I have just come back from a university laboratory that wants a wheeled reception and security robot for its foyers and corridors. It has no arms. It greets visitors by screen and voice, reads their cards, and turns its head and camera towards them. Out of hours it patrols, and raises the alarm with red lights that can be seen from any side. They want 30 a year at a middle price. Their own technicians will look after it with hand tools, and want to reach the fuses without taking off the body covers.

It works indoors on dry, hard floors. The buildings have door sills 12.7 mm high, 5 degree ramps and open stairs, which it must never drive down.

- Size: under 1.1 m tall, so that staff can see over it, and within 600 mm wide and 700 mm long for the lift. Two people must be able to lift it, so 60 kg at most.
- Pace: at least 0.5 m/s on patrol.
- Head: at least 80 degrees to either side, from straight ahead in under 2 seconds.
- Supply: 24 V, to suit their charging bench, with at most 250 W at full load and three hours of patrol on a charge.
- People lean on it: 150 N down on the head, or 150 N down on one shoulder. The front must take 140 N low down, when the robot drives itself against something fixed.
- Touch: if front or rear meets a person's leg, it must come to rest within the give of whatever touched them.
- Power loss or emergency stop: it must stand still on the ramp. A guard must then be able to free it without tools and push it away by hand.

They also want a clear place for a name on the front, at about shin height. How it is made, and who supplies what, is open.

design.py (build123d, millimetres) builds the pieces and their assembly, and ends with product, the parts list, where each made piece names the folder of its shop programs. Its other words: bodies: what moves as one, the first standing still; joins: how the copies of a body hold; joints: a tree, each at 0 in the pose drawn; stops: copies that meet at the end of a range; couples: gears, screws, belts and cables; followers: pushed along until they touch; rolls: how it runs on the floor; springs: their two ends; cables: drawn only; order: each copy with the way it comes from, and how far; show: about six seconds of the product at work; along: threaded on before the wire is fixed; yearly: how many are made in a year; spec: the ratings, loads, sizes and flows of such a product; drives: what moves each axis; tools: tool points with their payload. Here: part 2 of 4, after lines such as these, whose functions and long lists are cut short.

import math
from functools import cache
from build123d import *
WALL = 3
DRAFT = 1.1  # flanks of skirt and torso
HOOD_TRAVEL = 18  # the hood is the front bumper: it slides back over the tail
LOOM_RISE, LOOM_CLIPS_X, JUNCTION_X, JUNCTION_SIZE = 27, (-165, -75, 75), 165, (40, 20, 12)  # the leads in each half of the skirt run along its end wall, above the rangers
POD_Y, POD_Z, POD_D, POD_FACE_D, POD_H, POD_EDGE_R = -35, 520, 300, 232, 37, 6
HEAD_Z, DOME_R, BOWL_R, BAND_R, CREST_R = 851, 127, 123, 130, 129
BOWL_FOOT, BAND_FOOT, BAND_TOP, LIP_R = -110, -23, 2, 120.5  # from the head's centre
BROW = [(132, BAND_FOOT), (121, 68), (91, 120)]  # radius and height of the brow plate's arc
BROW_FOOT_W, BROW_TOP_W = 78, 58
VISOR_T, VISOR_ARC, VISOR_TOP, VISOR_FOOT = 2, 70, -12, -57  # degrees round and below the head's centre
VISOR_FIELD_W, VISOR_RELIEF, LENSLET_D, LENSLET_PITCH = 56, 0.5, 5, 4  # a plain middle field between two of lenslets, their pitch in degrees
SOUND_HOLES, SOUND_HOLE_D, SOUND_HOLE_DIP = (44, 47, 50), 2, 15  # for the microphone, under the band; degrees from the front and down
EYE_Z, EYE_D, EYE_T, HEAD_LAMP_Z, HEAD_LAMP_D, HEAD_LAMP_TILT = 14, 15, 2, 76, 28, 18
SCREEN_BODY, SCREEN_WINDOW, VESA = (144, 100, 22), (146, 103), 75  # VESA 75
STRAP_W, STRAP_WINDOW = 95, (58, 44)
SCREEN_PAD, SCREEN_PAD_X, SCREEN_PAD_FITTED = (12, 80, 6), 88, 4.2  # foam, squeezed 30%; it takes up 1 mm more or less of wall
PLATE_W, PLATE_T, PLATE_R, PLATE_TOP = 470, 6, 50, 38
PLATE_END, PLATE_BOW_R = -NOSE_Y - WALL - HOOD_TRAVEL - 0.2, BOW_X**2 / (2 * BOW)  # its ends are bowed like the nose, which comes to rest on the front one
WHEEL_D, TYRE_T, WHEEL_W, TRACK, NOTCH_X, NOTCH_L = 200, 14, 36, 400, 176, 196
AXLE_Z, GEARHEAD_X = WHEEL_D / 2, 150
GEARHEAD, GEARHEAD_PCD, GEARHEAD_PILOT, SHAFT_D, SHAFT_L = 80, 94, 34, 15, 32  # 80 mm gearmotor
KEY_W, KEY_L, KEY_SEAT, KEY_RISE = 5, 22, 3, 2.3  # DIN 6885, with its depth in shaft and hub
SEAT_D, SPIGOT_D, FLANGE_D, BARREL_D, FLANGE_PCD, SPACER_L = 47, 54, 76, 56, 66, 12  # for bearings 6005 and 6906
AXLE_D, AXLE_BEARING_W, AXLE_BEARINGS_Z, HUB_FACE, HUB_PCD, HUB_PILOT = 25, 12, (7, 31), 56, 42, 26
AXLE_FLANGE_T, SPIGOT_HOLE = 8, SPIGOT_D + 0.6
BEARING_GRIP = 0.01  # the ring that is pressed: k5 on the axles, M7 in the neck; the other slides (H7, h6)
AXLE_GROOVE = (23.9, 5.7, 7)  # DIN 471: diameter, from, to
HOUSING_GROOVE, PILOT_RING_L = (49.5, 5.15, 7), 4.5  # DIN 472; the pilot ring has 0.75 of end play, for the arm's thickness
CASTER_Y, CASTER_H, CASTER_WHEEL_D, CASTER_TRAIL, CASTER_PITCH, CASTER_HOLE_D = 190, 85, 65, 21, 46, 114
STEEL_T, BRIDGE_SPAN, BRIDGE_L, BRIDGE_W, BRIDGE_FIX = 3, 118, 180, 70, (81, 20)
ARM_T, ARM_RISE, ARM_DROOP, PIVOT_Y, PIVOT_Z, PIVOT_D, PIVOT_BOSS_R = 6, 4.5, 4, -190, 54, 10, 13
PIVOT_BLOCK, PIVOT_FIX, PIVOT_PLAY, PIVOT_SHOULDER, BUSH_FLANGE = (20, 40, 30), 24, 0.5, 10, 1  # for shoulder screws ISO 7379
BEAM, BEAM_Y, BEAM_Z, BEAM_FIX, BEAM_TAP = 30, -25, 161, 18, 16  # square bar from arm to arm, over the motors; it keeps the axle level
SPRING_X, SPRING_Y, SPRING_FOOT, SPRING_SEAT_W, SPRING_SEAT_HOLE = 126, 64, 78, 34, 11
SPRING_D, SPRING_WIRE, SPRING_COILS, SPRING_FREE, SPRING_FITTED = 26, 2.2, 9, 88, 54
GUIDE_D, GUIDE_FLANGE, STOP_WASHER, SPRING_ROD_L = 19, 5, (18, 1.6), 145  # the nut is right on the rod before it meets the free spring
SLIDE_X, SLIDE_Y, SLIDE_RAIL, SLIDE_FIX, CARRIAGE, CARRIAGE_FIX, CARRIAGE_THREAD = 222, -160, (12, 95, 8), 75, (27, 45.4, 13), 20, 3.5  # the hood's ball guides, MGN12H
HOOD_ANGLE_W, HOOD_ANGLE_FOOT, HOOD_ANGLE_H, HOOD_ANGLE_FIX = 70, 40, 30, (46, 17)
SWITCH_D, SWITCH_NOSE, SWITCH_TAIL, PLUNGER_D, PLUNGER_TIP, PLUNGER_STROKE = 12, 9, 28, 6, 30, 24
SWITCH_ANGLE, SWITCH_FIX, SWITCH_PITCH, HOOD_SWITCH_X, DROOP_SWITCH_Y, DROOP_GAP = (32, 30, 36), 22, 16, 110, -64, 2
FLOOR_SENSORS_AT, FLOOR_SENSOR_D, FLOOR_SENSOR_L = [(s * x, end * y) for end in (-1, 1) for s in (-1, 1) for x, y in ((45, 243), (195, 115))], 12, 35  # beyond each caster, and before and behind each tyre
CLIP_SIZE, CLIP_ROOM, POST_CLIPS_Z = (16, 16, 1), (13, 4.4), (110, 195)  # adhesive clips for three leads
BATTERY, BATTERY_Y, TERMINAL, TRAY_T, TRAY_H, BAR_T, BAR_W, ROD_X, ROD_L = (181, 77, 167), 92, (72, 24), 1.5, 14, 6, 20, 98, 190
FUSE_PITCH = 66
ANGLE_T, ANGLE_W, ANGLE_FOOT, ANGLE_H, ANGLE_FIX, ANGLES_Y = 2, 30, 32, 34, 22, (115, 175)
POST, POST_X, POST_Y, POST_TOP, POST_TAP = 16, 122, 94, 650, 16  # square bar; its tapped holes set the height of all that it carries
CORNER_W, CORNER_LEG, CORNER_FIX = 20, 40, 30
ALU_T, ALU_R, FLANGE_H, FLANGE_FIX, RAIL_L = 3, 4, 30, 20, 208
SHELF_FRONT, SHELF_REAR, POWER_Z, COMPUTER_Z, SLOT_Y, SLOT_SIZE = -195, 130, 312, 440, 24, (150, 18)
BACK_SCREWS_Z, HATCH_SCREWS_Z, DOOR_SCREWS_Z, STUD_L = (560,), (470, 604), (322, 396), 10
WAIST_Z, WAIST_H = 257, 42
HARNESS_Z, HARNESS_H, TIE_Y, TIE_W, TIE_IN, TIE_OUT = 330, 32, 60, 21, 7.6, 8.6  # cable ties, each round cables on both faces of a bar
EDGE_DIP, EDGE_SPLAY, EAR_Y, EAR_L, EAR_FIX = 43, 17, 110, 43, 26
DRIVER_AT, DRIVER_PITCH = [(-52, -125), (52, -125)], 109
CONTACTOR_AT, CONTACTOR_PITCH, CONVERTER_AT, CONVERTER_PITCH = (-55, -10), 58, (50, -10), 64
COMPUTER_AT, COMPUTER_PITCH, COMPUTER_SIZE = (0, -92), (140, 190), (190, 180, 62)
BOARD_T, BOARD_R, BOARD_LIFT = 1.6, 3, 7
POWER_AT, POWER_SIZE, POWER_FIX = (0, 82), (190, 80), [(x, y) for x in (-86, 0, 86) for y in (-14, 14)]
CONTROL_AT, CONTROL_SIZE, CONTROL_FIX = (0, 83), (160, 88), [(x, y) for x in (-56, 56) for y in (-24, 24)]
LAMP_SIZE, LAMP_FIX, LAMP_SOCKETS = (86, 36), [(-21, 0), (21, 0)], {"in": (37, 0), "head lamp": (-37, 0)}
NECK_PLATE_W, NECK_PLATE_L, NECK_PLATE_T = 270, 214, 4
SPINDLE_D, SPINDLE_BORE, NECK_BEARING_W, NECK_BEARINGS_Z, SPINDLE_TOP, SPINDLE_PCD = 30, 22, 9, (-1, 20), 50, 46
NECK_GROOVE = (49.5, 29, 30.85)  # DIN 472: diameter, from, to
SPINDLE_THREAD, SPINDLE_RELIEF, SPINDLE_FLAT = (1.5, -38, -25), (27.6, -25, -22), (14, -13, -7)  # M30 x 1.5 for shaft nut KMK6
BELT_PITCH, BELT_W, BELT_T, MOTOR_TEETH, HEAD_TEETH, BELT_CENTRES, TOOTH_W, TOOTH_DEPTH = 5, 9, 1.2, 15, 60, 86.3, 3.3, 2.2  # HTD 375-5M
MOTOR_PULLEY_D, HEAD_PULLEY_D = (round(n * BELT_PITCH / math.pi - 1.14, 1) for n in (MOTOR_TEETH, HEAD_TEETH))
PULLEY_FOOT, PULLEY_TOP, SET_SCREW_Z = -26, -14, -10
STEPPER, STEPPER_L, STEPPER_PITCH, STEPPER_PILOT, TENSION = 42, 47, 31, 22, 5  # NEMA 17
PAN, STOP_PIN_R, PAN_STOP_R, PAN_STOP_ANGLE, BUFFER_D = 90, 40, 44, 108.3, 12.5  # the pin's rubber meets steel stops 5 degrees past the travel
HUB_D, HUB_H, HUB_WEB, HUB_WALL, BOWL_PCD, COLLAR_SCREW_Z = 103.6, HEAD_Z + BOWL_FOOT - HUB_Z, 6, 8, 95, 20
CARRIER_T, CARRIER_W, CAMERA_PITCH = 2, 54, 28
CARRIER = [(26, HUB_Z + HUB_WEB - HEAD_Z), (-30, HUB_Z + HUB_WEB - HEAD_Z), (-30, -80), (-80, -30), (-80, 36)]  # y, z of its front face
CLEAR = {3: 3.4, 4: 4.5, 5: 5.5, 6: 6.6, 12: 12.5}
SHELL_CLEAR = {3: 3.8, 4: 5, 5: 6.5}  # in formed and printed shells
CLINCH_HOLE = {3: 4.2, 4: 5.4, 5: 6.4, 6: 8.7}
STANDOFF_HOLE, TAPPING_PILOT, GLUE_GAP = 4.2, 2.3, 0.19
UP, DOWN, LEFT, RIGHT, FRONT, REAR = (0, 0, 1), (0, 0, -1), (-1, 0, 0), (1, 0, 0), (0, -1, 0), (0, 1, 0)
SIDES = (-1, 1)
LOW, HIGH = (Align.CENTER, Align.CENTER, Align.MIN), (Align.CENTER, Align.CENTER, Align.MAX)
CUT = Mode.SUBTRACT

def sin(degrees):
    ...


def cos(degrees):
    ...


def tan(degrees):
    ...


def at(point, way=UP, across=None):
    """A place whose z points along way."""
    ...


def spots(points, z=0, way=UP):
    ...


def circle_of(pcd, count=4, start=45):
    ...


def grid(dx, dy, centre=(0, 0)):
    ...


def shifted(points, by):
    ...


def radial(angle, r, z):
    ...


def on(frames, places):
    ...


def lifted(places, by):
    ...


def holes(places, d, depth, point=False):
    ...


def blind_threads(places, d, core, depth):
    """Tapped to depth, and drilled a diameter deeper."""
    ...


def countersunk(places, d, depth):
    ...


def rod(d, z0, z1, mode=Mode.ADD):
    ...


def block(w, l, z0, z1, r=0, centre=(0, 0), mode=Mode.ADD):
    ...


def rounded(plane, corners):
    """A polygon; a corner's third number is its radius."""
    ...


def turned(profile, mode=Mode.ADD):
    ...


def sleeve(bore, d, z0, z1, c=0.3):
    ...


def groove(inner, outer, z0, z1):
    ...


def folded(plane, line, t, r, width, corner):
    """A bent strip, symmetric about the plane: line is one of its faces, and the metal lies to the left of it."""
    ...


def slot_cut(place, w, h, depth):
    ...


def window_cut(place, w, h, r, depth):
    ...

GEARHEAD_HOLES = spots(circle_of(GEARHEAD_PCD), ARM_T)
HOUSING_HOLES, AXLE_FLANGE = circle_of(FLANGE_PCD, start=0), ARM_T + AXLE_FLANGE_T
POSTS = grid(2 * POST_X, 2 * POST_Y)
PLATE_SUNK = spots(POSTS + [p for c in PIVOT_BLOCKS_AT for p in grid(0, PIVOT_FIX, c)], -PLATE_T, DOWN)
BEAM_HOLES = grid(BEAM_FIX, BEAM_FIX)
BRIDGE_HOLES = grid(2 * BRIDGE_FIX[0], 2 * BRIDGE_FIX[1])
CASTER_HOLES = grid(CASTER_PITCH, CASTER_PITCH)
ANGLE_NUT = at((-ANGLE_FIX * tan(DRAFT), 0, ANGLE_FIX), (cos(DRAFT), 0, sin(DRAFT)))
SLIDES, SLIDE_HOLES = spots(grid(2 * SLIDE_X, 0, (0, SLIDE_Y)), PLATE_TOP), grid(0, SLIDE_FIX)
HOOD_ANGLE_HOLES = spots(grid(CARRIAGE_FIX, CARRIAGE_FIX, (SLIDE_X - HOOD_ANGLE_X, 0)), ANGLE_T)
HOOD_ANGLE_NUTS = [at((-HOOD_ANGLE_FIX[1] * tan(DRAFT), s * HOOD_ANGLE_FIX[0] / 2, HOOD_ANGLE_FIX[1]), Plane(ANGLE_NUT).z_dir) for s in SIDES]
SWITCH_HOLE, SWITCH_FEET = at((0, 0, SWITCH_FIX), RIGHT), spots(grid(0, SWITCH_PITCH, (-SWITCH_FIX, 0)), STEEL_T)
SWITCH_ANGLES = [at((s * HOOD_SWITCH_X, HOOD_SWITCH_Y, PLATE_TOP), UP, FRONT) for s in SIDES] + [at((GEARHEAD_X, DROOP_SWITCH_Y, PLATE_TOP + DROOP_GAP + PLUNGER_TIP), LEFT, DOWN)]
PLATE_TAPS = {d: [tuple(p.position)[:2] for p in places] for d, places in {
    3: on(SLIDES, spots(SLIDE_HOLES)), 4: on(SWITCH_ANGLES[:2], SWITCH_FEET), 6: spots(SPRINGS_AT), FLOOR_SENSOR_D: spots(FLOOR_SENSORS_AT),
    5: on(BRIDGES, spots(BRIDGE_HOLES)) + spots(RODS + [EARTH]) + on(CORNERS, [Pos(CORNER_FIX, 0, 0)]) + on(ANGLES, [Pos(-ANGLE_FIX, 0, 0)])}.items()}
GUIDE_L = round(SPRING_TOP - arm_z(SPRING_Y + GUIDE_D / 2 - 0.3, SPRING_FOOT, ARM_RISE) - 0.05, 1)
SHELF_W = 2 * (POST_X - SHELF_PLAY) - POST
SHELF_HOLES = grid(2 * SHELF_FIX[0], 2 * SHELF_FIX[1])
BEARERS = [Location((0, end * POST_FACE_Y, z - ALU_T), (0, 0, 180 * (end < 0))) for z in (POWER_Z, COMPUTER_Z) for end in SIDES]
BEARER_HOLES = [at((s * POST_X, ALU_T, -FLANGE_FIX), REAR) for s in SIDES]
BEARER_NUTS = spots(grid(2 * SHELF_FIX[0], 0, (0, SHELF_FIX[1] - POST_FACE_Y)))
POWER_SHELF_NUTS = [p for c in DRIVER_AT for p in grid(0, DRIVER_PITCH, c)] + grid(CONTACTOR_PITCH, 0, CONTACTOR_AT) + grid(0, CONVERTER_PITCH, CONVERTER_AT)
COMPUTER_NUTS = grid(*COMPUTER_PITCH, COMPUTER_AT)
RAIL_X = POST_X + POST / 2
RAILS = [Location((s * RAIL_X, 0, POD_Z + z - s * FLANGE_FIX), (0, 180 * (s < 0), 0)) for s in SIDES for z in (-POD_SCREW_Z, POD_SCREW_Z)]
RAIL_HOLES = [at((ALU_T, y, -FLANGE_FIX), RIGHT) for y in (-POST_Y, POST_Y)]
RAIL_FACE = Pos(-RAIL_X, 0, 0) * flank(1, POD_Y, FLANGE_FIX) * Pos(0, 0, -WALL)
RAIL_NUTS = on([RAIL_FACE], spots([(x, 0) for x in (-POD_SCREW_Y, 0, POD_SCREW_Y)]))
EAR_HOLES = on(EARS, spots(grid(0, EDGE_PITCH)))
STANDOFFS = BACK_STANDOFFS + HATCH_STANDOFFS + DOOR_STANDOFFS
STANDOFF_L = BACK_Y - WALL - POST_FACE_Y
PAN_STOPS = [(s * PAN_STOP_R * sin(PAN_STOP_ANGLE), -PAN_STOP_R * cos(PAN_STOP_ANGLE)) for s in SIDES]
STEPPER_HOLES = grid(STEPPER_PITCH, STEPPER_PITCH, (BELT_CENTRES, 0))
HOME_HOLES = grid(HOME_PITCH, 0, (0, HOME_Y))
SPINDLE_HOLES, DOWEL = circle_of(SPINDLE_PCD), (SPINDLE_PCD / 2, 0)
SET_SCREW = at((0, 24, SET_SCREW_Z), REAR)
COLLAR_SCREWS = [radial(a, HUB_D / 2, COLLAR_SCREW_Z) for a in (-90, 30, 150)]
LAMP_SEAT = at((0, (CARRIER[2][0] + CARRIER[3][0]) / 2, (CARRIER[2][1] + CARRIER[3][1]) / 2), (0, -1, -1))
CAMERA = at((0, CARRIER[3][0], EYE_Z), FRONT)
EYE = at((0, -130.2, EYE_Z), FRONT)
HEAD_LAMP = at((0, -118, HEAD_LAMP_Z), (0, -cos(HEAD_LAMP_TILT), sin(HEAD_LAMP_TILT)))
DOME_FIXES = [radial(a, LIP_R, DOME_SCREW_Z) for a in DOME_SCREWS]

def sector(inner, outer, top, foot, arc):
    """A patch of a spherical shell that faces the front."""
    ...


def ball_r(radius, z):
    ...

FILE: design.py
@cache
def make_head_bowl():
    inner, rim, floor = BOWL_R - WALL, BAND_FOOT + WALL, BOWL_FOOT + WALL
    mouth = HUB_D / 2 - HUB_WALL - 1
    with BuildPart() as bowl:
        with BuildSketch(Plane.XZ):
            with BuildLine():
                RadiusArc((ball_r(BOWL_R, BOWL_FOOT), BOWL_FOOT), (ball_r(BOWL_R, BAND_FOOT), BAND_FOOT), -BOWL_R)
                Polyline((ball_r(BOWL_R, BAND_FOOT), BAND_FOOT), (LIP_R + WALL, BAND_FOOT), (LIP_R + WALL, rim), (LIP_R, rim), (LIP_R, -4), (LIP_R - 1, -3),
                         (LIP_R - WALL, -3), (LIP_R - WALL, -ball_r(inner, LIP_R - WALL)))
                RadiusArc((LIP_R - WALL, -ball_r(inner, LIP_R - WALL)), (ball_r(inner, floor), floor), inner)
                Polyline((ball_r(inner, floor), floor), (mouth, floor), (mouth, BOWL_FOOT), (ball_r(BOWL_R, BOWL_FOOT), BOWL_FOOT))
            make_face()
        revolve(axis=Axis.Z)
        add(sector(inner - 1.5, inner + 1, VISOR_TOP + 1, VISOR_FOOT - 2, VISOR_ARC + 4))
        add(sector(BOWL_R - VISOR_T - 0.1, BOWL_R + 2, VISOR_TOP, VISOR_FOOT, VISOR_ARC), mode=CUT)
        add(sector(inner - 4, BOWL_R, VISOR_TOP - 2, VISOR_FOOT + 2, VISOR_ARC - 5), mode=CUT)
        with Locations(*lifted(DOME_FIXES, -1)):
            Cylinder(4.5, 6, align=HIGH)
        holes(DOME_FIXES, 4, 7)
        holes(spots(circle_of(BOWL_PCD), floor), SHELL_CLEAR[4], WALL)
        ways = [Vector(s * sin(a) * cos(SOUND_HOLE_DIP), -cos(a) * cos(SOUND_HOLE_DIP), -sin(SOUND_HOLE_DIP)) for s in SIDES for a in SOUND_HOLES]
        holes([at(way * (BOWL_R + 1), way) for way in ways], SOUND_HOLE_D, WALL + 3)
    return bowl.part


@cache
def make_visor():
    """The red window of the chin, bonded into a rebate of the bowl."""
    with BuildPart() as visor:
        add(sector(BOWL_R - VISOR_T, BOWL_R + VISOR_RELIEF, VISOR_TOP - 0.2, VISOR_FOOT + 0.2, VISOR_ARC - 0.5))
        skin = sector(BOWL_R, BOWL_R + 2, VISOR_TOP + 2, VISOR_FOOT - 2, VISOR_ARC + 4)
        for s in SIDES:
            add(skin.split(Plane((s * VISOR_FIELD_W / 2, 0, 0), z_dir=(s, 0, 0))), mode=CUT)
        grid_ways = [(a, dip) for dip in range(VISOR_FOOT + 3, VISOR_TOP - 2, LENSLET_PITCH) for a in range(VISOR_ARC // 2 - 3, 0, -LENSLET_PITCH)]
        ways = [Vector(s * sin(a) * cos(dip), -cos(a) * cos(dip), sin(dip)) for a, dip in grid_ways for s in SIDES if BOWL_R * sin(a) * cos(dip) > (VISOR_FIELD_W + LENSLET_D) / 2 + 1]
        with Locations(*[at(way * (BOWL_R - VISOR_RELIEF), way) for way in ways]):
            Cone(LENSLET_D / 2, LENSLET_D / 6, 2 * VISOR_RELIEF, align=LOW)
    return visor.part


def wedge(grow):
    """The brow's width, which narrows toward the crown."""
    (_, foot), _, (_, top) = BROW
    half = lambda z: (BROW_FOOT_W + (BROW_TOP_W - BROW_FOOT_W) * (z - foot) / (top - foot)) / 2 + grow
    return extrude(rounded(Plane.XZ, [(-half(-40), -40), (half(-40), -40), (half(140), 140), (-half(140), 140)]), 150, both=True, mode=Mode.PRIVATE)


def brow_form(inset):
    """The brow's arc, turned about the neck, under a nearly flat crown."""
    with BuildPart() as form:
        with BuildSketch(Plane.XZ):
            with BuildLine():
                arc = ThreePointArc(*[(r - inset, z) for r, z in BROW])
                Polyline(arc @ 1, (BROW[2][0] - inset, CREST_R + 5), (0, CREST_R + 5), (0, BAND_FOOT), arc @ 0)
            make_face()
        revolve(axis=Axis.Z)
    return form.part


def crest(inset):
    r, top = CREST_R - inset, BROW[2][1] - inset
    with BuildPart() as form:
        with BuildSketch(Plane.YZ):
            with BuildLine():
                back = CenterArc((0, 0), r, 0, 95)
                Polyline(back @ 1, (-BROW[2][0], top), (-150, top - 5), (-150, 0), back @ 0)
            make_face()
        extrude(amount=BROW_FOOT_W, both=True)
        add(wedge(-inset), mode=Mode.INTERSECT)
        add(brow_form(WALL + 0.1 + 1.2 * inset), mode=Mode.INTERSECT)
    return form.part


@cache
def make_head_dome():
    with BuildPart() as dome:
        Sphere(DOME_R, rotation=(0, 0, 45))
        add(crest(0))
        Sphere(DOME_R - WALL, rotation=(0, 0, 45), mode=CUT)
        add(crest(WALL).split(Plane.XY.offset(HEAD_LAMP_Z - 30)).split(Plane.XZ.offset(20)), mode=CUT)
        split(bisect_by=Plane.XY.offset(BAND_TOP))
        turned([(LIP_R + 0.5, BAND_FOOT + WALL, 0.6), (LIP_R + WALL, BAND_FOOT + WALL, 0.6), (LIP_R + WALL, BAND_TOP), (DOME_R - 2, BAND_TOP), (DOME_R - 2, BAND_TOP + 3), (LIP_R + 0.5, BAND_TOP + 2)])
        holes(lifted([EYE], 2), EYE_D - 2, 14)
        holes(lifted([HEAD_LAMP], 3), HEAD_LAMP_D + 2 * GLUE_GAP, 24)
        holes(lifted(DOME_FIXES, 5), SHELL_CLEAR[3], 6)
    return dome.part


@cache
def make_head_band():
    with BuildPart() as band:
        with BuildSketch(Plane.XZ):
            with BuildLine():
                arc = RadiusArc((ball_r(BAND_R, BAND_FOOT), BAND_FOOT), (ball_r(BAND_R, BAND_TOP), BAND_TOP), -BAND_R)
                Polyline(arc @ 1, (LIP_R + WALL + 0.15, BAND_TOP), (LIP_R + WALL + 0.15, BAND_FOOT), arc @ 0)
            make_face()
        revolve(axis=Axis.Z)
        add(wedge(0.5).split(Plane.XZ), mode=CUT)
        holes(lifted(DOME_FIXES, 12), 6.5, 6)
        holes(lifted(DOME_FIXES, 12), SHELL_CLEAR[3], 10)
    return band.part


@cache
def make_brow_plate():
    with BuildPart() as brow:
        add(brow_form(0))
        add(brow_form(WALL).split(Plane.XY.offset(BAND_TOP - 0.1)), mode=CUT)
        rod(2 * (LIP_R + WALL + 0.15), BAND_FOOT, BAND_TOP, CUT)
        split(bisect_by=Plane.XY.offset(BROW[2][1]), keep=Keep.BOTTOM)
        add(wedge(0).split(Plane.XZ), mode=Mode.INTERSECT)
        holes(lifted([EYE], 6), EYE_D + 2 * GLUE_GAP, 10)
        holes(lifted([HEAD_LAMP], 3), HEAD_LAMP_D + 2 * GLUE_GAP, 14)
    return brow.part


@cache
def make_eye_window():
    with BuildPart() as window:
        rod(EYE_D, -EYE_T, 0)
    return window.part


# ================================================================ base and frame
@cache
def make_base_plate():
    with BuildPart() as plate:
        with BuildSketch() as outline:
            Rectangle(PLATE_W, 2 * PLATE_END + 10)
            for end in SIDES:
                with Locations((0, end * (PLATE_END - PLATE_BOW_R))):
                    Circle(PLATE_BOW_R, mode=Mode.INTERSECT)
            fillet(outline.vertices(), PLATE_R)
        extrude(amount=-PLATE_T)
        for s in SIDES:
            block(100, NOTCH_L, -PLATE_T, 0, 8, (s * (NOTCH_X + 50), 0), CUT)
        holes(spots(grid(0, 2 * CASTER_Y)), CASTER_HOLE_D, PLATE_T)
        for d, points in PLATE_TAPS.items():
            holes(spots(points), d, PLATE_T)
        countersunk(PLATE_SUNK, 5, PLATE_T)
    return plate.part


ARM_PIVOT = at((PIVOT_Y, PIVOT_Z - AXLE_Z, ARM_T))
ARM_SEAT_HOLE = at((SPRING_Y + 0.7, SPRING_FOOT - AXLE_Z, SPRING_X - GEARHEAD_X), REAR)
ARM_BEAM_HOLES = spots(shifted(BEAM_HOLES, (BEAM_Y, BEAM_Z - AXLE_Z)), ARM_T)
ARM_SWITCH_HOLES = spots([(p.position.Y, p.position.Z - AXLE_Z) for p in on(SWITCH_ANGLES[2:], SWITCH_FEET)], ARM_T)


def swing_arm():
    """The right arm: x runs to the rear, y up, z outward from the gearhead's face. It arches over the front post's bracket, and its tail is bent in as the spring's seat."""
    pivot, seat, top = PIVOT_Z - AXLE_Z, SPRING_FOOT - AXLE_Z, BEAM_Z + BEAM / 2 + 4 - AXLE_Z
    nose, rear, relief, boss = PIVOT_Y - PIVOT_BOSS_R, SPRING_Y + SPRING_SEAT_W / 2, SPRING_Y - SPRING_SEAT_W / 2, PIVOT_BOSS_R
    with BuildPart() as arm:
        extrude(rounded(Plane.XY, [(nose, pivot - boss, boss - 1), (PIVOT_Y + boss, pivot - boss, 20), (-112, -27, 20), (-74, -27, 10), (-52, -44, 10), (relief - ARM_T, -44, 5),
                                   (relief - ARM_T, seat + 2 * ARM_T, 2.5), (relief, seat + 2 * ARM_T, 2.5), (relief, seat + ARM_T), (rear, seat + ARM_T), (rear, 14, 15), (BEAM_Y + BEAM / 2 + 6, top, 10),
                                   (BEAM_Y - BEAM / 2 - 6, top, 8), (-90, 10, 40), (nose, pivot + boss - 2, boss - 1)]), ARM_T)
        add(folded(Plane.YZ.offset(SPRING_Y), [(seat, SPRING_X - GEARHEAD_X - SPRING_SEAT_W / 2), (seat, 0), (seat + 3 * ARM_T, 0)], ARM_T, ARM_T, SPRING_SEAT_W, 5))
        holes([(0, 0, ARM_T)], SPIGOT_HOLE, ARM_T)
        holes(GEARHEAD_HOLES, CLEAR[5], ARM_T)
        holes(spots(HOUSING_HOLES, ARM_T) + ARM_SWITCH_HOLES, 4, ARM_T)
        holes(ARM_BEAM_HOLES, CLEAR[6], ARM_T)
        holes([ARM_PIVOT], PIVOT_D + 2, ARM_T)
        holes([ARM_SEAT_HOLE], SPRING_SEAT_HOLE, ARM_T)
    return arm.part


@cache
def make_right_swing_arm():
    return swing_arm()


@cache
def make_left_swing_arm():
    with BuildPart() as arm:
        add(swing_arm())
        mirror(about=Plane.YZ, mode=Mode.REPLACE)
    return arm.part


BEAM_ENDS = [place for way in (UP, DOWN) for place in spots(BEAM_HOLES, way[2] * GEARHEAD_X, way)]


@cache
def make_axle_beam():
    with BuildPart() as beam:
        block(BEAM, BEAM, -GEARHEAD_X, GEARHEAD_X)
        blind_threads(BEAM_ENDS, 6, 5, BEAM_TAP)
    return beam.part


BLOCK_FEET, BLOCK_TAP, BLOCK_PIVOT = spots(grid(0, PIVOT_FIX), 0, DOWN), 12, at((PIVOT_BLOCK[0] / 2, 0, PIVOT_Z - PLATE_TOP), RIGHT)


@cache
def make_pivot_block():
    with BuildPart() as pivot:
        block(*PIVOT_BLOCK[:2], 0, PIVOT_BLOCK[2])
        blind_threads(BLOCK_FEET, 5, 4.2, BLOCK_TAP)
        holes([BLOCK_PIVOT], 8, PIVOT_BLOCK[0])
    return pivot.part


AXLE_LIP = AXLE_BEARINGS_Z[1] + AXLE_BEARING_W
AXLE_HOUSING = [(SEAT_D / 2, 0.5, 0.8), (SPIGOT_D / 2, 0.5, 0.6), (SPIGOT_D / 2, ARM_T), (FLANGE_D / 2, ARM_T, 0.5), (FLANGE_D / 2, AXLE_FLANGE, 0.5), (BARREL_D / 2, AXLE_FLANGE),
                (BARREL_D / 2, AXLE_LIP + 3, 1), (20.5, AXLE_LIP + 3, 0.5), (20.5, AXLE_LIP), (SEAT_D / 2, AXLE_LIP)]
STUB_AXLE = [(SHAFT_D / 2, 4, 0.5), ((AXLE_D + BEARING_GRIP) / 2, 4, 0.6), ((AXLE_D + BEARING_GRIP) / 2, AXLE_LIP), (15, AXLE_LIP), (15, HUB_FACE - 8), (28, HUB_FACE - 8, 0.5), (28, HUB_FACE, 0.5), (HUB_PILOT / 2 - 0.02, HUB_FACE),
             (HUB_PILOT / 2 - 0.02, HUB_FACE + 5, 0.8), (SHAFT_D / 2 + 3, HUB_FACE + 5, 0.5), (SHAFT_D / 2 + 3, SHAFT_L + 2), (SHAFT_D / 2, SHAFT_L + 2)]
PILOT_RING = sleeve(GEARHEAD_PILOT, SEAT_D - 0.04, 0, PILOT_RING_L, 0.4)
OUTER_SPACER, INNER_SPACER = sleeve(42, SEAT_D - 0.1, 0, SPACER_L), sleeve(SPINDLE_D + 0.1, 35, 0, SPACER_L)
AXLE_SPACER = sleeve(AXLE_D + 0.1, 31, 0, SPACER_L)
KEYWAY = SHAFT_D / 2 + KEY_RISE


@cache
def make_axle_housing():
    with BuildPart() as housing:
        turned(AXLE_HOUSING)
        groove(SEAT_D - 1, *HOUSING_GROOVE)
        holes(spots(HOUSING_HOLES, AXLE_FLANGE), CLEAR[4], AXLE_FLANGE_T)
    return housing.part


@cache
def make_stub_axle():
    with BuildPart() as axle:
        turned(STUB_AXLE)
        groove(AXLE_GROOVE[0], AXLE_D + 1, *AXLE_GROOVE[1:])
        block(KEYWAY, KEY_W, 4, SHAFT_L + 2, centre=(KEYWAY / 2, 0), mode=CUT)
        holes(spots(circle_of(HUB_PCD), HUB_FACE), 5, 8)
    return axle.part


@cache
def make_pilot_ring():
    with BuildPart() as ring:
        turned(PILOT_RING)
    return ring.part


@cache
def make_outer_spacer():
    with BuildPart() as spacer:
        turned(OUTER_SPACER)
    return spacer.part


@cache
def make_inner_spacer():
    with BuildPart() as spacer:
        turned(INNER_SPACER)
    return spacer.part


@cache
def make_axle_spacer():
    """Backs the outboard bearing's inner ring while the axle is pressed in."""
    with BuildPart() as spacer:
        turned(AXLE_SPACER)
    return spacer.part


@cache
def make_caster_bridge():
    inner, outer, high = BRIDGE_SPAN / 2, BRIDGE_L / 2, CASTER_H - PLATE_TOP
    with BuildPart() as bridge:
        add(folded(Plane.XZ, [(-outer, 0), (-inner, 0), (-inner, high), (inner, high), (inner, 0), (outer, 0)], STEEL_T, STEEL_T, BRIDGE_W, 5))
        holes(spots(CASTER_HOLES, high + STEEL_T), CLINCH_HOLE[6], STEEL_T)
        holes(spots(BRIDGE_HOLES, STEEL_T), CLEAR[5], STEEL_T)
    return bridge.part


SPRING_GUIDE = [(3.3, -GUIDE_L), (GUIDE_D / 2, -GUIDE_L, 0.3), (GUIDE_D / 2, 0), (SPRING_D / 2 + 1, 0, 0.3), (SPRING_D / 2 + 1, GUIDE_FLANGE, 0.3), (3.3, GUIDE_FLANGE)]


@cache
def make_spring_guide():
    """Seats the spring's top; its lower end stops the arm."""
    with BuildPart() as guide:
        turned(SPRING_GUIDE)
    return guide.part


@cache
def make_axle_spring():
    with BuildPart() as spring:
        rod(SPRING_D, 0, SPRING_FITTED)
        rod(SPRING_D - 2 * SPRING_WIRE, 0, SPRING_FITTED, CUT)
    return spring.part


TRAY_L = 2 * ROD_X + 20


@cache
def make_battery_tray():
    half = BATTERY[1] / 2 + 2 * TRAY_T + 0.2
    with BuildPart() as tray:
        add(folded(Plane.YZ, [(-half, TRAY_H), (-half, 0), (half, 0), (half, TRAY_H)], TRAY_T, TRAY_T, TRAY_L, 5))
        holes(spots(grid(2 * ROD_X, 0), TRAY_T), CLEAR[5], TRAY_T)
    return tray.part


@cache
def make_battery_bar():
    with BuildPart() as bar:
        block(TRAY_L, BAR_W, 0, BAR_T, 4)
        holes(spots(grid(2 * ROD_X, 0), BAR_T), CLEAR[5], BAR_T)
        holes(spots(grid(FUSE_PITCH, 0), BAR_T), 4, BAR_T)
    return bar.part


@cache
def make_skirt_angle():
    with BuildPart() as angle:
        add(folded(Plane.XZ, [(-ANGLE_FOOT, 0), (0, 0), (-ANGLE_H * tan(DRAFT), ANGLE_H)], ANGLE_T, ANGLE_T, ANGLE_W, 4))
        holes([(-ANGLE_FIX, 0, ANGLE_T)], CLEAR[5], ANGLE_T)
        holes([ANGLE_NUT], CLINCH_HOLE[5], ANGLE_T)
    return angle.part


@cache
def make_hood_angle():
    """Rides on a ball guide's carriage; the hood's flank is screwed to it."""
    with BuildPart() as angle:
        add(folded(Plane.XZ, [(-HOOD_ANGLE_FOOT, 0), (0, 0), (-HOOD_ANGLE_H * tan(DRAFT), HOOD_ANGLE_H)], ANGLE_T, ANGLE_T, HOOD_ANGLE_W, 4))
        holes(HOOD_ANGLE_HOLES, CLEAR[3], ANGLE_T)
        holes(HOOD_ANGLE_NUTS, CLINCH_HOLE[5], ANGLE_T)
    return angle.part


@cache
def make_switch_angle():
    foot, wide, high = SWITCH_ANGLE
    with BuildPart() as angle:
        add(folded(Plane.XZ, [(-foot, 0), (0, 0), (0, high)], STEEL_T, STEEL_T, wide, 5))
        holes(SWITCH_FEET, CLEAR[4], STEEL_T)
        holes([SWITCH_HOLE], CLEAR[SWITCH_D], STEEL_T)
    return angle.part


POST_L = POST_TOP - PLATE_TOP
POST_ENDS = [at((0, 0, POST_L)), at((0, 0, 0), DOWN)]
POST_LEVELS = {RIGHT: [PLATE_TOP + CORNER_FIX, HARNESS_Z] + [p.position.Z for p in on(RAILS, RAIL_HOLES[:1])],
               REAR: [WAIST_Z] + [p.position.Z for p in on(BEARERS[::2], BEARER_HOLES[:1]) + STANDOFFS[::2]]}
POST_HOLES = [at(Vector(way) * (POST / 2) + Vector(0, 0, z - PLATE_TOP), way) for way, levels in POST_LEVELS.items() for z in sorted(levels)]


@cache
def make_post():
    """Tapped right through, so that one post serves all four corners."""
    with BuildPart() as post:
        block(POST, POST, 0, POST_L)
        blind_threads(POST_ENDS, 5, 4.2, POST_TAP)
        holes(POST_HOLES, 5, POST)
    return post.part


@cache
def make_waist_plate():
    """Ties two posts, and closes the gap between skirt and torso."""
    with BuildPart() as plate:
        block(2 * POST_X + 28, WAIST_H, 0, ALU_T, 4)
        holes(spots(grid(2 * POST_X, 0), ALU_T), CLEAR[5], ALU_T)
    return plate.part


@cache
def make_harness_bar():
    """Runs from a front to a rear post; the rising cables are tied to it, and its ears aim two edge sensors."""
    tip, out = EAR_Y + EAR_L * cos(EDGE_SPLAY), EAR_L * sin(EDGE_SPLAY)
    with BuildPart() as bar:
        add(folded(Plane.XZ, [(-tip, out), (-EAR_Y, 0), (EAR_Y, 0), (tip, out)], ALU_T, ALU_R, HARNESS_H, 4))
        holes(EAR_HOLES, CLINCH_HOLE[3], ALU_T)
        holes(spots(grid(2 * POST_Y, 0), ALU_T), CLEAR[5], ALU_T)
        for s in SIDES:
            for place in spots(grid(TIE_W + ALU_T, 0, (s * TIE_Y, 0))):
                slot_cut(place, ALU_T, 8, 5)
    return bar.part


@cache
def make_shelf_bearer():
    """An angle across two posts; a shelf lies on it."""
    with BuildPart() as bearer:
        add(folded(Plane.YZ, [(FLANGE_H, 0), (0, 0), (0, -FLANGE_H)], ALU_T, ALU_R, 2 * RAIL_X - 1, 4))
        holes(BEARER_HOLES, CLEAR[5], ALU_T)
        holes(BEARER_NUTS, CLINCH_HOLE[4], ALU_T)
    return bearer.part


def shelf(nuts, board_at, board_fix):
    block(SHELF_W, SHELF_REAR - SHELF_FRONT, -ALU_T, 0, 6, (0, (SHELF_FRONT + SHELF_REAR) / 2))
    holes(spots(SHELF_HOLES), CLEAR[4], ALU_T)
    holes(spots(nuts), CLINCH_HOLE[4], ALU_T)
    holes(spots(shifted(board_fix, board_at)), STANDOFF_HOLE, ALU_T)


@cache
def make_power_shelf():
    with BuildPart() as deck:
        shelf(POWER_SHELF_NUTS, POWER_AT, POWER_FIX)
    return deck.part


@cache
def make_computer_shelf():
    with BuildPart() as deck:
        shelf(COMPUTER_NUTS, CONTROL_AT, CONTROL_FIX)
        slot_cut(at((0, SLOT_Y, 0)), *SLOT_SIZE, 5)
    return deck.part


@cache
def make_side_rail():
    """A Z from the posts to the torso's flank; its outer leg follows the flank."""
    reach = RAIL_FACE.position.X
    skew = Plane((reach, POD_Y, 0), x_dir=(cos(DRAFT), -sin(DRAFT), 0), z_dir=(-sin(DRAFT), -cos(DRAFT), 0))
    with BuildPart() as rail:
        add(folded(skew, [(-reach / 2 - 5, -ALU_T / 2), (0, -ALU_T / 2), (0, FLANGE_H)], ALU_T, ALU_R, 2 * RAIL_L, 0))
        block(4 * reach, RAIL_L, -FLANGE_H, 2 * FLANGE_H, mode=Mode.INTERSECT)
        add(folded(Plane.XZ, [(0, -FLANGE_H), (0, ALU_T / 2), (reach / 2 + 5, ALU_T / 2)][::-1], ALU_T, ALU_R, RAIL_L, 0))
        fillet([e for e in rail.edges() if abs(abs(e.center().Z) - FLANGE_H) < 0.01 and e.length < 2 * ALU_T], 5)
        holes(RAIL_HOLES, CLEAR[5], ALU_T)
        holes(lifted(RAIL_NUTS, 1), CLINCH_HOLE[4], ALU_T + 2)
    return rail.part


@cache
def make_screen_strap():
    """Draws the screen's bezel onto the chest, through two foam pads; z points out of the chest."""
    leg, tip, foot, back = SCREEN_WINDOW[0] / 2 + 3, SCREEN_WINDOW[0] / 2 + 22, -WALL - SCREEN_PAD_FITTED, -SCREEN_BODY[2]
    with BuildPart() as strap:
        add(folded(Plane.XZ, [(tip, foot), (leg, foot), (leg, back), (-leg, back), (-leg, foot), (-tip, foot)], CARRIER_T, CARRIER_T, STRAP_W, 4))
        holes(spots(grid(VESA, VESA), back), CLEAR[4], CARRIER_T)
        window_cut(Pos(0, 0, back), *STRAP_WINDOW, 6, 5)
    return strap.part

# ================================================================ neck
@cache
def make_neck_plate():
    with BuildPart() as plate:
        block(NECK_PLATE_W, NECK_PLATE_L, -NECK_PLATE_T, 0, 8)
        holes([(0, 0, 0)], SPIGOT_HOLE, NECK_PLATE_T)
        holes(spots(POSTS + PAN_STOPS), CLEAR[5], NECK_PLATE_T)
        holes(spots(circle_of(FLANGE_PCD)), 4, NECK_PLATE_T)
        holes(spots(HOME_HOLES), 3, NECK_PLATE_T)
        slot_cut(at((BELT_CENTRES, 0, 0)), STEPPER_PILOT + 0.5 + TENSION, STEPPER_PILOT + 0.5, 5)
        for place in spots(STEPPER_HOLES):
            slot_cut(place, CLEAR[3] + TENSION, CLEAR[3], 5)
    return plate.part


NECK_SHOULDER = NECK_BEARINGS_Z[1] + NECK_BEARING_W
NECK_HOUSING = [(21, -NECK_PLATE_T, 0.5), (SPIGOT_D / 2, -NECK_PLATE_T, 0.6), (SPIGOT_D / 2, 0), (FLANGE_D / 2, 0, 0.5), (FLANGE_D / 2, 6, 0.5), (BARREL_D / 2, 6), (BARREL_D / 2, 34, 0.5),
                ((SEAT_D - BEARING_GRIP) / 2, 34, 0.8), ((SEAT_D - BEARING_GRIP) / 2, NECK_BEARINGS_Z[0]), (21, NECK_BEARINGS_Z[0])]
SPINDLE = [(SPINDLE_BORE / 2, SPINDLE_THREAD[1], 1), (SPINDLE_D / 2, SPINDLE_THREAD[1], 1), (SPINDLE_D / 2, NECK_SHOULDER), (17.5, NECK_SHOULDER), (17.5, SPINDLE_TOP - 8), (30, SPINDLE_TOP - 8, 0.5),
           (30, SPINDLE_TOP, 0.5), (SPINDLE_D / 2 - 0.02, SPINDLE_TOP), (SPINDLE_D / 2 - 0.02, SPINDLE_TOP + 4, 0.6), (SPINDLE_BORE / 2, SPINDLE_TOP + 4, 1)]
HEAD_PULLEY = [(SPINDLE_D / 2 + 0.02, PULLEY_FOOT, 0.5), (HEAD_PULLEY_D / 2, PULLEY_FOOT, 0.3), (HEAD_PULLEY_D / 2, PULLEY_TOP, 0.3), (24, PULLEY_TOP), (24, -6, 0.5), (17.5, -6), (17.5, NECK_BEARINGS_Z[0], 0.3),
               (SPINDLE_D / 2 + 0.02, NECK_BEARINGS_Z[0], 0.5)]
HEAD_HUB = [(SPINDLE_D / 2, 0, 0.5), (HUB_D / 2, 0, 0.8), (HUB_D / 2, HUB_H, 0.5), (HUB_D / 2 - HUB_WALL, HUB_H, 0.5), (HUB_D / 2 - HUB_WALL, HUB_WEB), (SPINDLE_D / 2, HUB_WEB, 0.5)]
TOOTH_CENTRE = HEAD_PULLEY_D / 2 - TOOTH_DEPTH + TOOTH_W / 2


def tooth_gaps(d, teeth, z0, z1):
    """HTD 5M grooves."""
    with BuildSketch(Plane.XY.offset(z0)) as gaps:
        with PolarLocations(d / 2 - TOOTH_DEPTH + TOOTH_W, teeth):
            SlotOverall(2 * TOOTH_W, TOOTH_W)
    extrude(gaps.sketch, z1 - z0, mode=CUT)


@cache
def make_neck_housing():
    with BuildPart() as housing:
        turned(NECK_HOUSING)
        groove(SEAT_D - 1, *NECK_GROOVE)
        holes(spots(circle_of(FLANGE_PCD), 6), CLEAR[4], 6)
    return housing.part


@cache
def make_spindle():
    with BuildPart() as spindle:
        turned(SPINDLE)
        groove(SPINDLE_RELIEF[0], SPINDLE_D + 1, *SPINDLE_RELIEF[1:])
        block(SPINDLE_D, 4, *SPINDLE_FLAT[1:], centre=(0, SPINDLE_FLAT[0] + 2), mode=CUT)
        holes(spots(SPINDLE_HOLES, SPINDLE_TOP), 4, 8)
        holes(spots([DOWEL], SPINDLE_TOP), 3, 8)
    return spindle.part


@cache
def make_head_pulley():
    with BuildPart() as pulley:
        turned(HEAD_PULLEY)
        tooth_gaps(HEAD_PULLEY_D, HEAD_TEETH, PULLEY_FOOT, PULLEY_TOP)
        holes([SET_SCREW], 4, 10)
        holes([(0, -STOP_PIN_R, PULLEY_TOP)], 5, PULLEY_TOP - PULLEY_FOOT)
    return pulley.part


@cache
def make_home_vane():
    with BuildPart() as vane:
        extrude(rounded(Plane.XY, [(-7, 8, 3), (-7, -8, 3), (-2, -14, 2), (-2, -24, 1), (2, -24, 1), (2, -14, 2), (7, -8, 3), (7, 8, 3)]), 1)
        holes([(0, 0, 1)], CLEAR[5], 1)
    return vane.part


@cache
def make_head_hub():
    with BuildPart() as hub:
        turned(HEAD_HUB)
        holes(spots(SPINDLE_HOLES, HUB_WEB), CLEAR[4], HUB_WEB)
        holes(spots([DOWEL], HUB_WEB), 3.2, HUB_WEB)
        blind_threads(spots(circle_of(BOWL_PCD), HUB_H), 4, 3.3, 9)
        holes(COLLAR_SCREWS, 3, HUB_WALL + 0.5)
    return hub.part


@cache
def make_head_carrier():
    with BuildPart() as carrier:
        add(folded(Plane.YZ, CARRIER[::-1], CARRIER_T, CARRIER_T, CARRIER_W, 6))
        foot = CARRIER[0][1] + CARRIER_T
        holes([(0, 0, foot)], SPINDLE_BORE, CARRIER_T)
        holes(spots(SPINDLE_HOLES, foot), CLEAR[4], CARRIER_T)
        holes(on([LAMP_SEAT], spots(LAMP_FIX)), STANDOFF_HOLE, CARRIER_T)
        holes(on([CAMERA], spots(grid(CAMERA_PITCH, 0))), CLEAR[3], CARRIER_T)
        holes([CAMERA], 12, CARRIER_T)
    return carrier.part


# ================================================================ circuit boards
def board(size, fixings):
    block(*size, 0, BOARD_T, BOARD_R)
    holes(spots(fixings, BOARD_T), 3.2, BOARD_T)


@cache
def make_power_board():
    with BuildPart() as pcb:
        board(POWER_SIZE, POWER_FIX)
    return pcb.part


@cache
def make_control_board():
    with BuildPart() as pcb:
        board(CONTROL_SIZE, CONTROL_FIX)
    return pcb.part


@cache
def make_lamp_board():
    with BuildPart() as pcb:
        board(LAMP_SIZE, LAMP_FIX)
    return pcb.part


# ================================================================ standard parts
def hexagon(flats, z0, z1, mode=Mode.ADD):
    with BuildSketch(Plane.XY.offset(z0)) as section:
        RegularPolygon(flats / 2, 6, major_radius=False)
    extrude(section.sketch, z1 - z0, mode=mode)


@cache
def make_screw(kind, d, length):
    with BuildPart() as screw:
        tip = [(0, -length), (d / 2, -length, 0.12 * d)]
        if kind == "ISO4762":
            head = {3: 5.5, 4: 7, 5: 8.5, 6: 10}[d] / 2
            turned(tip + [(d / 2, 0), (head, 0), (head, d, 0.1 * d), (0, d)])
            hexagon({3: 2.5, 4: 3, 5: 4, 6: 5}[d], 0.45 * d, d, CUT)
        elif kind == "ISO7380":
            head = {3: 5.7, 4: 7.6, 5: 9.5, 6: 10.5}[d] / 2
            turned(tip + [(d / 2, 0), (head, 0), (head, 0.08 * d), (0.78 * head, 0.34 * d), (0.5 * head, 0.55 * d), (0, 0.55 * d)])
            hexagon({3: 2, 4: 2.5, 5: 3, 6: 4}[d], 0.2 * d, d, CUT)
        elif kind == "ISO10642":
            turned(tip + [(d / 2, -0.62 * d), (1.12 * d, 0), (0, 0)])
            hexagon(d - 2, -0.44 * d, 0, CUT)
        elif kind == "TAPPING":
            turned([(0, -length), (0.3, -length), (d / 2, 0.8 * d - length), (d / 2, 0), (0.95 * d, 0), (0.95 * d, 0.83 * d, 0.9), (0, 0.83 * d)])
            block(0.9 * d, 0.6, 0.4 * d, d, mode=CUT)
            block(0.6, 0.9 * d, 0.4 * d, d, mode=CUT)
        else:  # set screws and rods
            turned(tip + [(d / 2, 0), (0, 0)])
            if kind == "ISO4026":
                hexagon(d / 2, -0.7 * d, 0, CUT)
    return screw.part


@cache
def make_nut(d, flats, high, collar=0):
    with BuildPart() as nut:
        hexagon(flats, 0, high)
        if collar:
            rod(0.94 * flats, high, high + collar)
        rod(d, 0, high + collar, CUT)
    return nut.part


@cache
def make_ring(bore, d, z0, z1, c=0):
    with BuildPart() as ring:
        turned(sleeve(bore, d, z0, z1, c) if c else [p[:2] for p in sleeve(bore, d, z0, z1)])
    return ring.part


@cache
def make_clinch_nut(d):
    body, high = {3: (6.3, 1.5), 4: (7.9, 2), 5: (8.7, 2), 6: (11, 4)}[d]
    with BuildPart() as nut:
        rod(body, 0, high)
        rod(CLINCH_HOLE[d], -0.9, 0)
        rod(d, -0.9, high, CUT)
    return nut.part


@cache
def make_clip(bore, d, t, gap):
    with BuildPart() as clip:
        add(make_ring(bore, d, 0, t))
        block(d / 2, gap, 0, t, centre=(d / 4, 0), mode=CUT)
    return clip.part


@cache
def make_pin(d, length):
    with BuildPart() as pin:
        turned([(0.3 * d, 0), (d / 2, 0, 0.1 * d), (d / 2, length, 0.1 * d), (0.3 * d, length)])
    return pin.part


@cache
def make_key(tight=0):
    with BuildPart() as key:
        with BuildSketch(Plane.YZ.offset(SHAFT_D / 2 - KEY_SEAT)):
            with Locations((0, SHAFT_L - 3 - KEY_L / 2)):
                SlotOverall(KEY_L - tight, KEY_W - tight, rotation=90)
        extrude(amount=KEY_W)
    return key.part


@cache
def make_corner_bracket():
    with BuildPart() as bracket:
        extrude(rounded(Plane.XZ, [(0, 0), (CORNER_LEG, 0), (CORNER_LEG, 3), (3, CORNER_LEG), (0, CORNER_LEG)]), CORNER_W / 2, both=True)
        block(CORNER_LEG, CORNER_W - 5, 3, CORNER_LEG, centre=(3 + CORNER_LEG / 2, 0), mode=CUT)
        holes([at((CORNER_FIX, 0, 3)), at((3, 0, CORNER_FIX), RIGHT)], CLEAR[5], 3)
    return bracket.part


@cache
def make_hex_spacer():
    with BuildPart() as spacer:
        hexagon(10, 0, STANDOFF_L)
        rod(5, -STUD_L, 0)
        holes([(0, 0, STANDOFF_L)], 5, 14)
    return spacer.part


@cache
def make_pivot_bush():
    with BuildPart() as bush:
        turned([(PIVOT_D / 2, -ARM_T), (PIVOT_D / 2 + 1, -ARM_T, 0.3), (PIVOT_D / 2 + 1, 0), (9, 0), (9, BUSH_FLANGE), (PIVOT_D / 2, BUSH_FLANGE)])
    return bush.part


@cache
def make_pivot_screw():
    """ISO 7379, 10 x 10 with M8; its shoulder seats on z = 0."""
    with BuildPart() as screw:
        turned([(0, -13), (4, -13, 0.8), (4, 0), (PIVOT_D / 2 - 0.02, 0, 0.3), (PIVOT_D / 2 - 0.02, PIVOT_SHOULDER), (8, PIVOT_SHOULDER), (8, PIVOT_SHOULDER + 7, 0.6), (0, PIVOT_SHOULDER + 7)])
        hexagon(5, PIVOT_SHOULDER + 3, PIVOT_SHOULDER + 7, CUT)
    return screw.part


@cache
def make_cable_clip():
    """The leads run along x."""
    (length, wide, base), (room_w, room_h) = CLIP_SIZE, CLIP_ROOM
    with BuildPart() as clip:
        block(length, wide, 0, base, 2)
        block(length / 2, room_w + 2.4, base, base + room_h + 1.2)
        block(length, room_w, base, base + room_h, mode=CUT)
        block(length, 2, base, base + 1.5, centre=(0, room_w / 2 + 0.6), mode=CUT)
    return clip.part


@cache
def make_lock_nut():
    with BuildPart() as nut:
        turned([(SPINDLE_D / 2, -9), (22.5, -9, 0.5), (22.5, 0, 2.5), (SPINDLE_D / 2, 0)])
        with Locations(*[radial(a, 22.5, -4.5) for a in range(0, 360, 90)]):
            Box(9, 5, 4, mode=CUT)
    return nut.part


@cache
def make_screen_pad():
    with BuildPart() as pad:
        block(*SCREEN_PAD[:2], 0, SCREEN_PAD[2])
    return pad.part


@cache
def make_cable_tie():
    """x points out of the post's face; one loop for all bundles."""
    with BuildPart() as tie:
        for grow, mode in ((1, Mode.ADD), (0, CUT)):
            block(TIE_IN + TIE_OUT + 2 * grow, TIE_W + 2 * grow, -2.4, 2.4, 2 + grow, ((TIE_OUT - TIE_IN) / 2, 0), mode)
        block(4, 5, -3, 3, 1, (TIE_OUT + 3, 0))
    return tie.part


HEAD_CABLES = {"camera": (-4, 4), "lamps": (4, 3)}  # x in the spindle, diameter


@cache
def make_head_grommet():
    with BuildPart() as grommet:
        rod(SPINDLE_BORE, 0, CARRIER_T)
        for z in (-1.5, CARRIER_T):
            rod(SPINDLE_BORE + 4, z, z + 1.5)
        for x, d in HEAD_CABLES.values():
            holes([(x, 0, CARRIER_T + 1.5)], d + 0.1, CARRIER_T + 3)
    return grommet.part


@cache
def make_edge_guard():
    with BuildPart() as guard:
        for grow, z0, z1 in ((4, 0, 1.5), (0, -ALU_T, 0), (4, -ALU_T - 1.5, -ALU_T)):
            with BuildSketch(Plane.XY.offset(z0)):
                SlotOverall(SLOT_SIZE[0] + grow, SLOT_SIZE[1] + grow)
            extrude(amount=z1 - z0)
        slot_cut(Pos(0, 0, 0), SLOT_SIZE[0] - 2, SLOT_SIZE[1] - 2, 6)
    return guard.part


# ================================================================ bought units
MOTOR_END, BRAKE_END, MOTOR_TAIL = -105, -131, -146
MOTOR_LEAD, BRAKE_LEAD, ENCODER_LEAD = (0, 46, -85), (0, 41, -116), (0, 32, -140.5)
BRAKE_LEVER, LEVER_T = (0, 80, BRAKE_END + 5), 3  # the eye of the hand release, which lets go when it is drawn 8 toward the motor's tail


@cache
def make_gearmotor():
    with BuildPart() as motor:
        block(GEARHEAD, GEARHEAD, -48, 0, 8)
        block(GEARHEAD, GEARHEAD, -58, -48.6, 8)
        rod(GEARHEAD - 2, MOTOR_END, -48)
        rod(70, BRAKE_END, MOTOR_END)
        _, eye, face = BRAKE_LEVER
        with BuildSketch(Plane.XY.offset(face)):  # the hand release: a yoke on two pins, and its lever
            Circle(42)
            Circle(36, mode=CUT)
            split(bisect_by=Plane.XZ.offset(4), keep=Keep.BOTTOM)
            Rectangle(80, 5)
            with Locations((0, (eye + 40) / 2 + 2)):
                RectangleRounded(10, eye - 32, 3)
            with Locations((0, eye)):
                Circle(1.2, mode=CUT)
        extrude(amount=-LEVER_T)
        rod(52, MOTOR_TAIL, BRAKE_END)
        rod(GEARHEAD_PILOT - 0.03, 0, 3)
        with Locations(*[at(p, REAR) for p in (MOTOR_LEAD, BRAKE_LEAD, ENCODER_LEAD)]):
            Box(18, 10, 12, align=HIGH)
        holes([(0, 0, 3)], SHAFT_D + 0.04, 23)
        rod(SHAFT_D + 6.1, -20, -15, CUT)
        holes(spots(circle_of(GEARHEAD_PCD)), 5, 14)
    return motor.part


@cache
def make_gearmotor_shaft():
    with BuildPart() as shaft:
        turned([(0, -19.9), (SHAFT_D / 2 - 0.01, -19.9), (SHAFT_D / 2 - 0.01, SHAFT_L, 0.6), (0, SHAFT_L)])
        rod(SHAFT_D + 6, -19.95, -15.05)
        add(make_key(0.02), mode=CUT)
    return shaft.part


WHEEL_IN, WHEEL_OUT, RIM_R = (TRACK - WHEEL_W) / 2 - GEARHEAD_X, (TRACK + WHEEL_W) / 2 - GEARHEAD_X, WHEEL_D / 2 - TYRE_T


@cache
def make_wheel_rim():
    with BuildPart() as rim:
        turned([(HUB_PILOT / 2, HUB_FACE, 0.6), (RIM_R - 5, HUB_FACE), (RIM_R - 5, WHEEL_IN), (RIM_R, WHEEL_IN), (RIM_R, WHEEL_OUT), (RIM_R - 5, WHEEL_OUT), (RIM_R - 5, HUB_FACE + 6), (HUB_PILOT / 2, HUB_FACE + 6)])
        holes(spots(circle_of(HUB_PCD), HUB_FACE + 6), CLEAR[5], 6)
        holes(spots(circle_of(114, 6, 0), HUB_FACE + 6), 34, 6)
    return rim.part


@cache
def make_tyre():
    with BuildPart() as tyre:
        revolve(rounded(Plane.XZ, [(RIM_R, WHEEL_IN), (WHEEL_D / 2, WHEEL_IN, 8), (WHEEL_D / 2, WHEEL_OUT, 8), (RIM_R, WHEEL_OUT)]), Axis.Z)
    return tyre.part


CASTER_AXLE = at((0, CASTER_TRAIL, CASTER_WHEEL_D / 2 - CASTER_H), RIGHT)


@cache
def make_caster_plate():
    with BuildPart() as plate:
        block(60, 60, -2.5, 0, 6)
        rod(38, -7, -2.5)
        rod(10, -12.1, -7)
        rod(16, -14, -12.1)
        holes(spots(CASTER_HOLES), CLEAR[6], 2.5)
    return plate.part


@cache
def make_caster_fork():
    _, y, z = CASTER_AXLE.position
    with BuildPart() as fork:
        rod(38, -12, -7.05)
        for x in (-12.75, 10.25):
            extrude(rounded(Plane.YZ.offset(x), [(-13, -12), (y - 6, z - 7, 4), (y + 8, z - 7, 4), (y + 8, z + 8), (13, -12)]), 2.5)
        with Locations(CASTER_AXLE):
            Cylinder(3, 30)
        rod(10.1, -12, -7, CUT)
    return fork.part


@cache
def make_caster_wheel():
    with BuildPart() as wheel:
        revolve(rounded(Plane.XZ, [(3.04, -10.15), (8, -10.15), (8, -7), (24, -7), (24, -9.5), (CASTER_WHEEL_D / 2, -9.5, 4), (CASTER_WHEEL_D / 2, 9.5, 4), (24, 9.5), (24, 7), (8, 7), (8, 10.15), (3.04, 10.15)]), Axis.Z)
    return wheel.part


SLIDE_SCREW_Z = 3.5


@cache
def make_hood_rail():
    """Its front stop holds the hood against the plungers; the rear one lies beyond the hood's travel."""
    w, l, h = SLIDE_RAIL
    with BuildPart() as rail:
        block(w, l, 0, h)
        for s in SIDES:
            block(2, l, 4.5, 6.5, centre=(s * w / 2, 0), mode=CUT)
        for y in (-CARRIAGE[1] / 2 - 1.5, CARRIAGE[1] / 2 + HOOD_TRAVEL + 4.5):
            block(8, 3, h, h + 3, centre=(0, y))
        holes(spots(SLIDE_HOLES, h), 6, h - SLIDE_SCREW_Z)
        holes(spots(SLIDE_HOLES, h), CLEAR[3], h)
    return rail.part


@cache
def make_hood_carriage():
    w, l, h = CARRIAGE
    with BuildPart() as carriage:
        block(w, l, 3, h, 1)
        block(SLIDE_RAIL[0] + 0.1, l, 0, SLIDE_RAIL[2] + 0.05, mode=CUT)
        for s in SIDES:
            block(1.9, l, 4.55, 6.45, centre=(s * SLIDE_RAIL[0] / 2, 0))
        holes(spots(grid(CARRIAGE_FIX, CARRIAGE_FIX), h), 3, CARRIAGE_THREAD)
    return carriage.part


PLUNGER_END = PLUNGER_TIP - PLUNGER_STROKE - 5


@cache
def make_plunger_switch():
    """A threaded barrel, set between two nuts; its spring and contact are inside."""
    with BuildPart() as switch:
        turned(sleeve(PLUNGER_D + 0.1, SWITCH_D, -SWITCH_TAIL, SWITCH_NOSE, 0.5))
        rod(PLUNGER_D + 2, -SWITCH_TAIL, 2 - SWITCH_TAIL)
        rod(PLUNGER_D + 2.1, PLUNGER_END - PLUNGER_STROKE, PLUNGER_END + 3, CUT)
    return switch.part


@cache
def make_switch_plunger():
    with BuildPart() as plunger:
        rod(PLUNGER_D + 2, PLUNGER_END, PLUNGER_END + 3)
        revolve(rounded(Plane.XZ, [(0, PLUNGER_END), (PLUNGER_D / 2, PLUNGER_END), (PLUNGER_D / 2, PLUNGER_TIP, PLUNGER_D / 2 - 0.1), (0, PLUNGER_TIP)]), Axis.Z)
    return plunger.part


@cache
def make_floor_sensor():
    """A threaded barrel; its lens lies in z = 0 and looks along +z."""
    with BuildPart() as sensor:
        turned([(0, -FLOOR_SENSOR_L), (FLOOR_SENSOR_D / 2, -FLOOR_SENSOR_L, 0.6), (FLOOR_SENSOR_D / 2, 0, 0.6), (4, 0), (4, -0.6), (0, -0.6)])
    return sensor.part


@cache
def make_battery():
    with BuildPart() as battery:
        block(*BATTERY[:2], 0, BATTERY[2], 3)
        for s in SIDES:
            block(12, 12, BATTERY[2], BATTERY[2] + 6, 2, (s * TERMINAL[0], TERMINAL[1]))
    return battery.part


@cache
def make_terminal_boot():
    with BuildPart() as boot:
        block(15, 15, 0, 7.5, 3.5)
        block(11.8, 11.8, 0, 6, 2, mode=CUT)
        rod(5.2, 0, 7.5, CUT)
    return boot.part


def cased(flange, body, fixings, sockets):
    """A unit on a mounting flange, with keyed sockets on its lid."""
    block(*flange, 0, 2.5, 3)
    block(*body[:2], 2.5, body[2], 2)
    holes(spots(fixings, 2.5), CLEAR[4], 2.5)
    for centre in sockets:
        block(13, 9, body[2], body[2] + SOCKET_H, 1, centre)


SOCKET_H, FUSE_SIZE, DRIVER_SIZE, CONTACTOR_SIZE, CONVERTER_SIZE = 8, (52, 18, 14), (76, 98, 34), (46, 36, 44), (74, 52, 32)
FUSE_SOCKETS, DRIVER_SOCKETS, CONTACTOR_SOCKETS, CONVERTER_SOCKETS = grid(34, 0), [(0, 38), (0, 14), (0, -10), (0, -34)], grid(24, 0), grid(36, 0)
COMPUTER_PORTS = {name: (-72 + 18 * i, -COMPUTER_SIZE[1] / 2 - 3, 42) for i, name in enumerate(("speaker 1", "serial", "reader", "video", "camera", "usb", "touch", "supply", "speaker 2"))}


@cache
def make_fuse_holder():
    with BuildPart() as holder:
        cased((FUSE_PITCH + 10, FUSE_SIZE[1]), FUSE_SIZE, grid(FUSE_PITCH, 0), FUSE_SOCKETS)
        block(16, 6, FUSE_SIZE[2], FUSE_SIZE[2] + 7, 1)
    return holder.part


@cache
def make_skirt_junction():
    """The sensors' leads plug into its ends, the trunk into its lid."""
    with BuildPart() as junction:
        block(*JUNCTION_SIZE[:2], 0, JUNCTION_SIZE[2], 3)
        block(13, 9, JUNCTION_SIZE[2], JUNCTION_SIZE[2] + SOCKET_H, 1)
    return junction.part


@cache
def make_wheel_driver():
    with BuildPart() as driver:
        cased((DRIVER_SIZE[0], DRIVER_PITCH + 9), DRIVER_SIZE, grid(0, DRIVER_PITCH), DRIVER_SOCKETS)
        for x in (-31, -24, -17, 17, 24, 31):
            block(3.5, DRIVER_SIZE[1], DRIVER_SIZE[2] - 10, DRIVER_SIZE[2], centre=(x, 0), mode=CUT)
    return driver.part


@cache
def make_contactor():
    with BuildPart() as contactor:
        cased((CONTACTOR_PITCH + 10, CONTACTOR_SIZE[1]), CONTACTOR_SIZE, grid(CONTACTOR_PITCH, 0), CONTACTOR_SOCKETS)
    return contactor.part


@cache
def make_converter():
    with BuildPart() as converter:
        cased((CONVERTER_SIZE[0], CONVERTER_PITCH + 10), CONVERTER_SIZE, grid(0, CONVERTER_PITCH), CONVERTER_SOCKETS)
        for y in (-20, -13, 13, 20):
            block(CONVERTER_SIZE[0], 3.5, CONVERTER_SIZE[2] - 10, CONVERTER_SIZE[2], centre=(0, y), mode=CUT)
    return converter.part
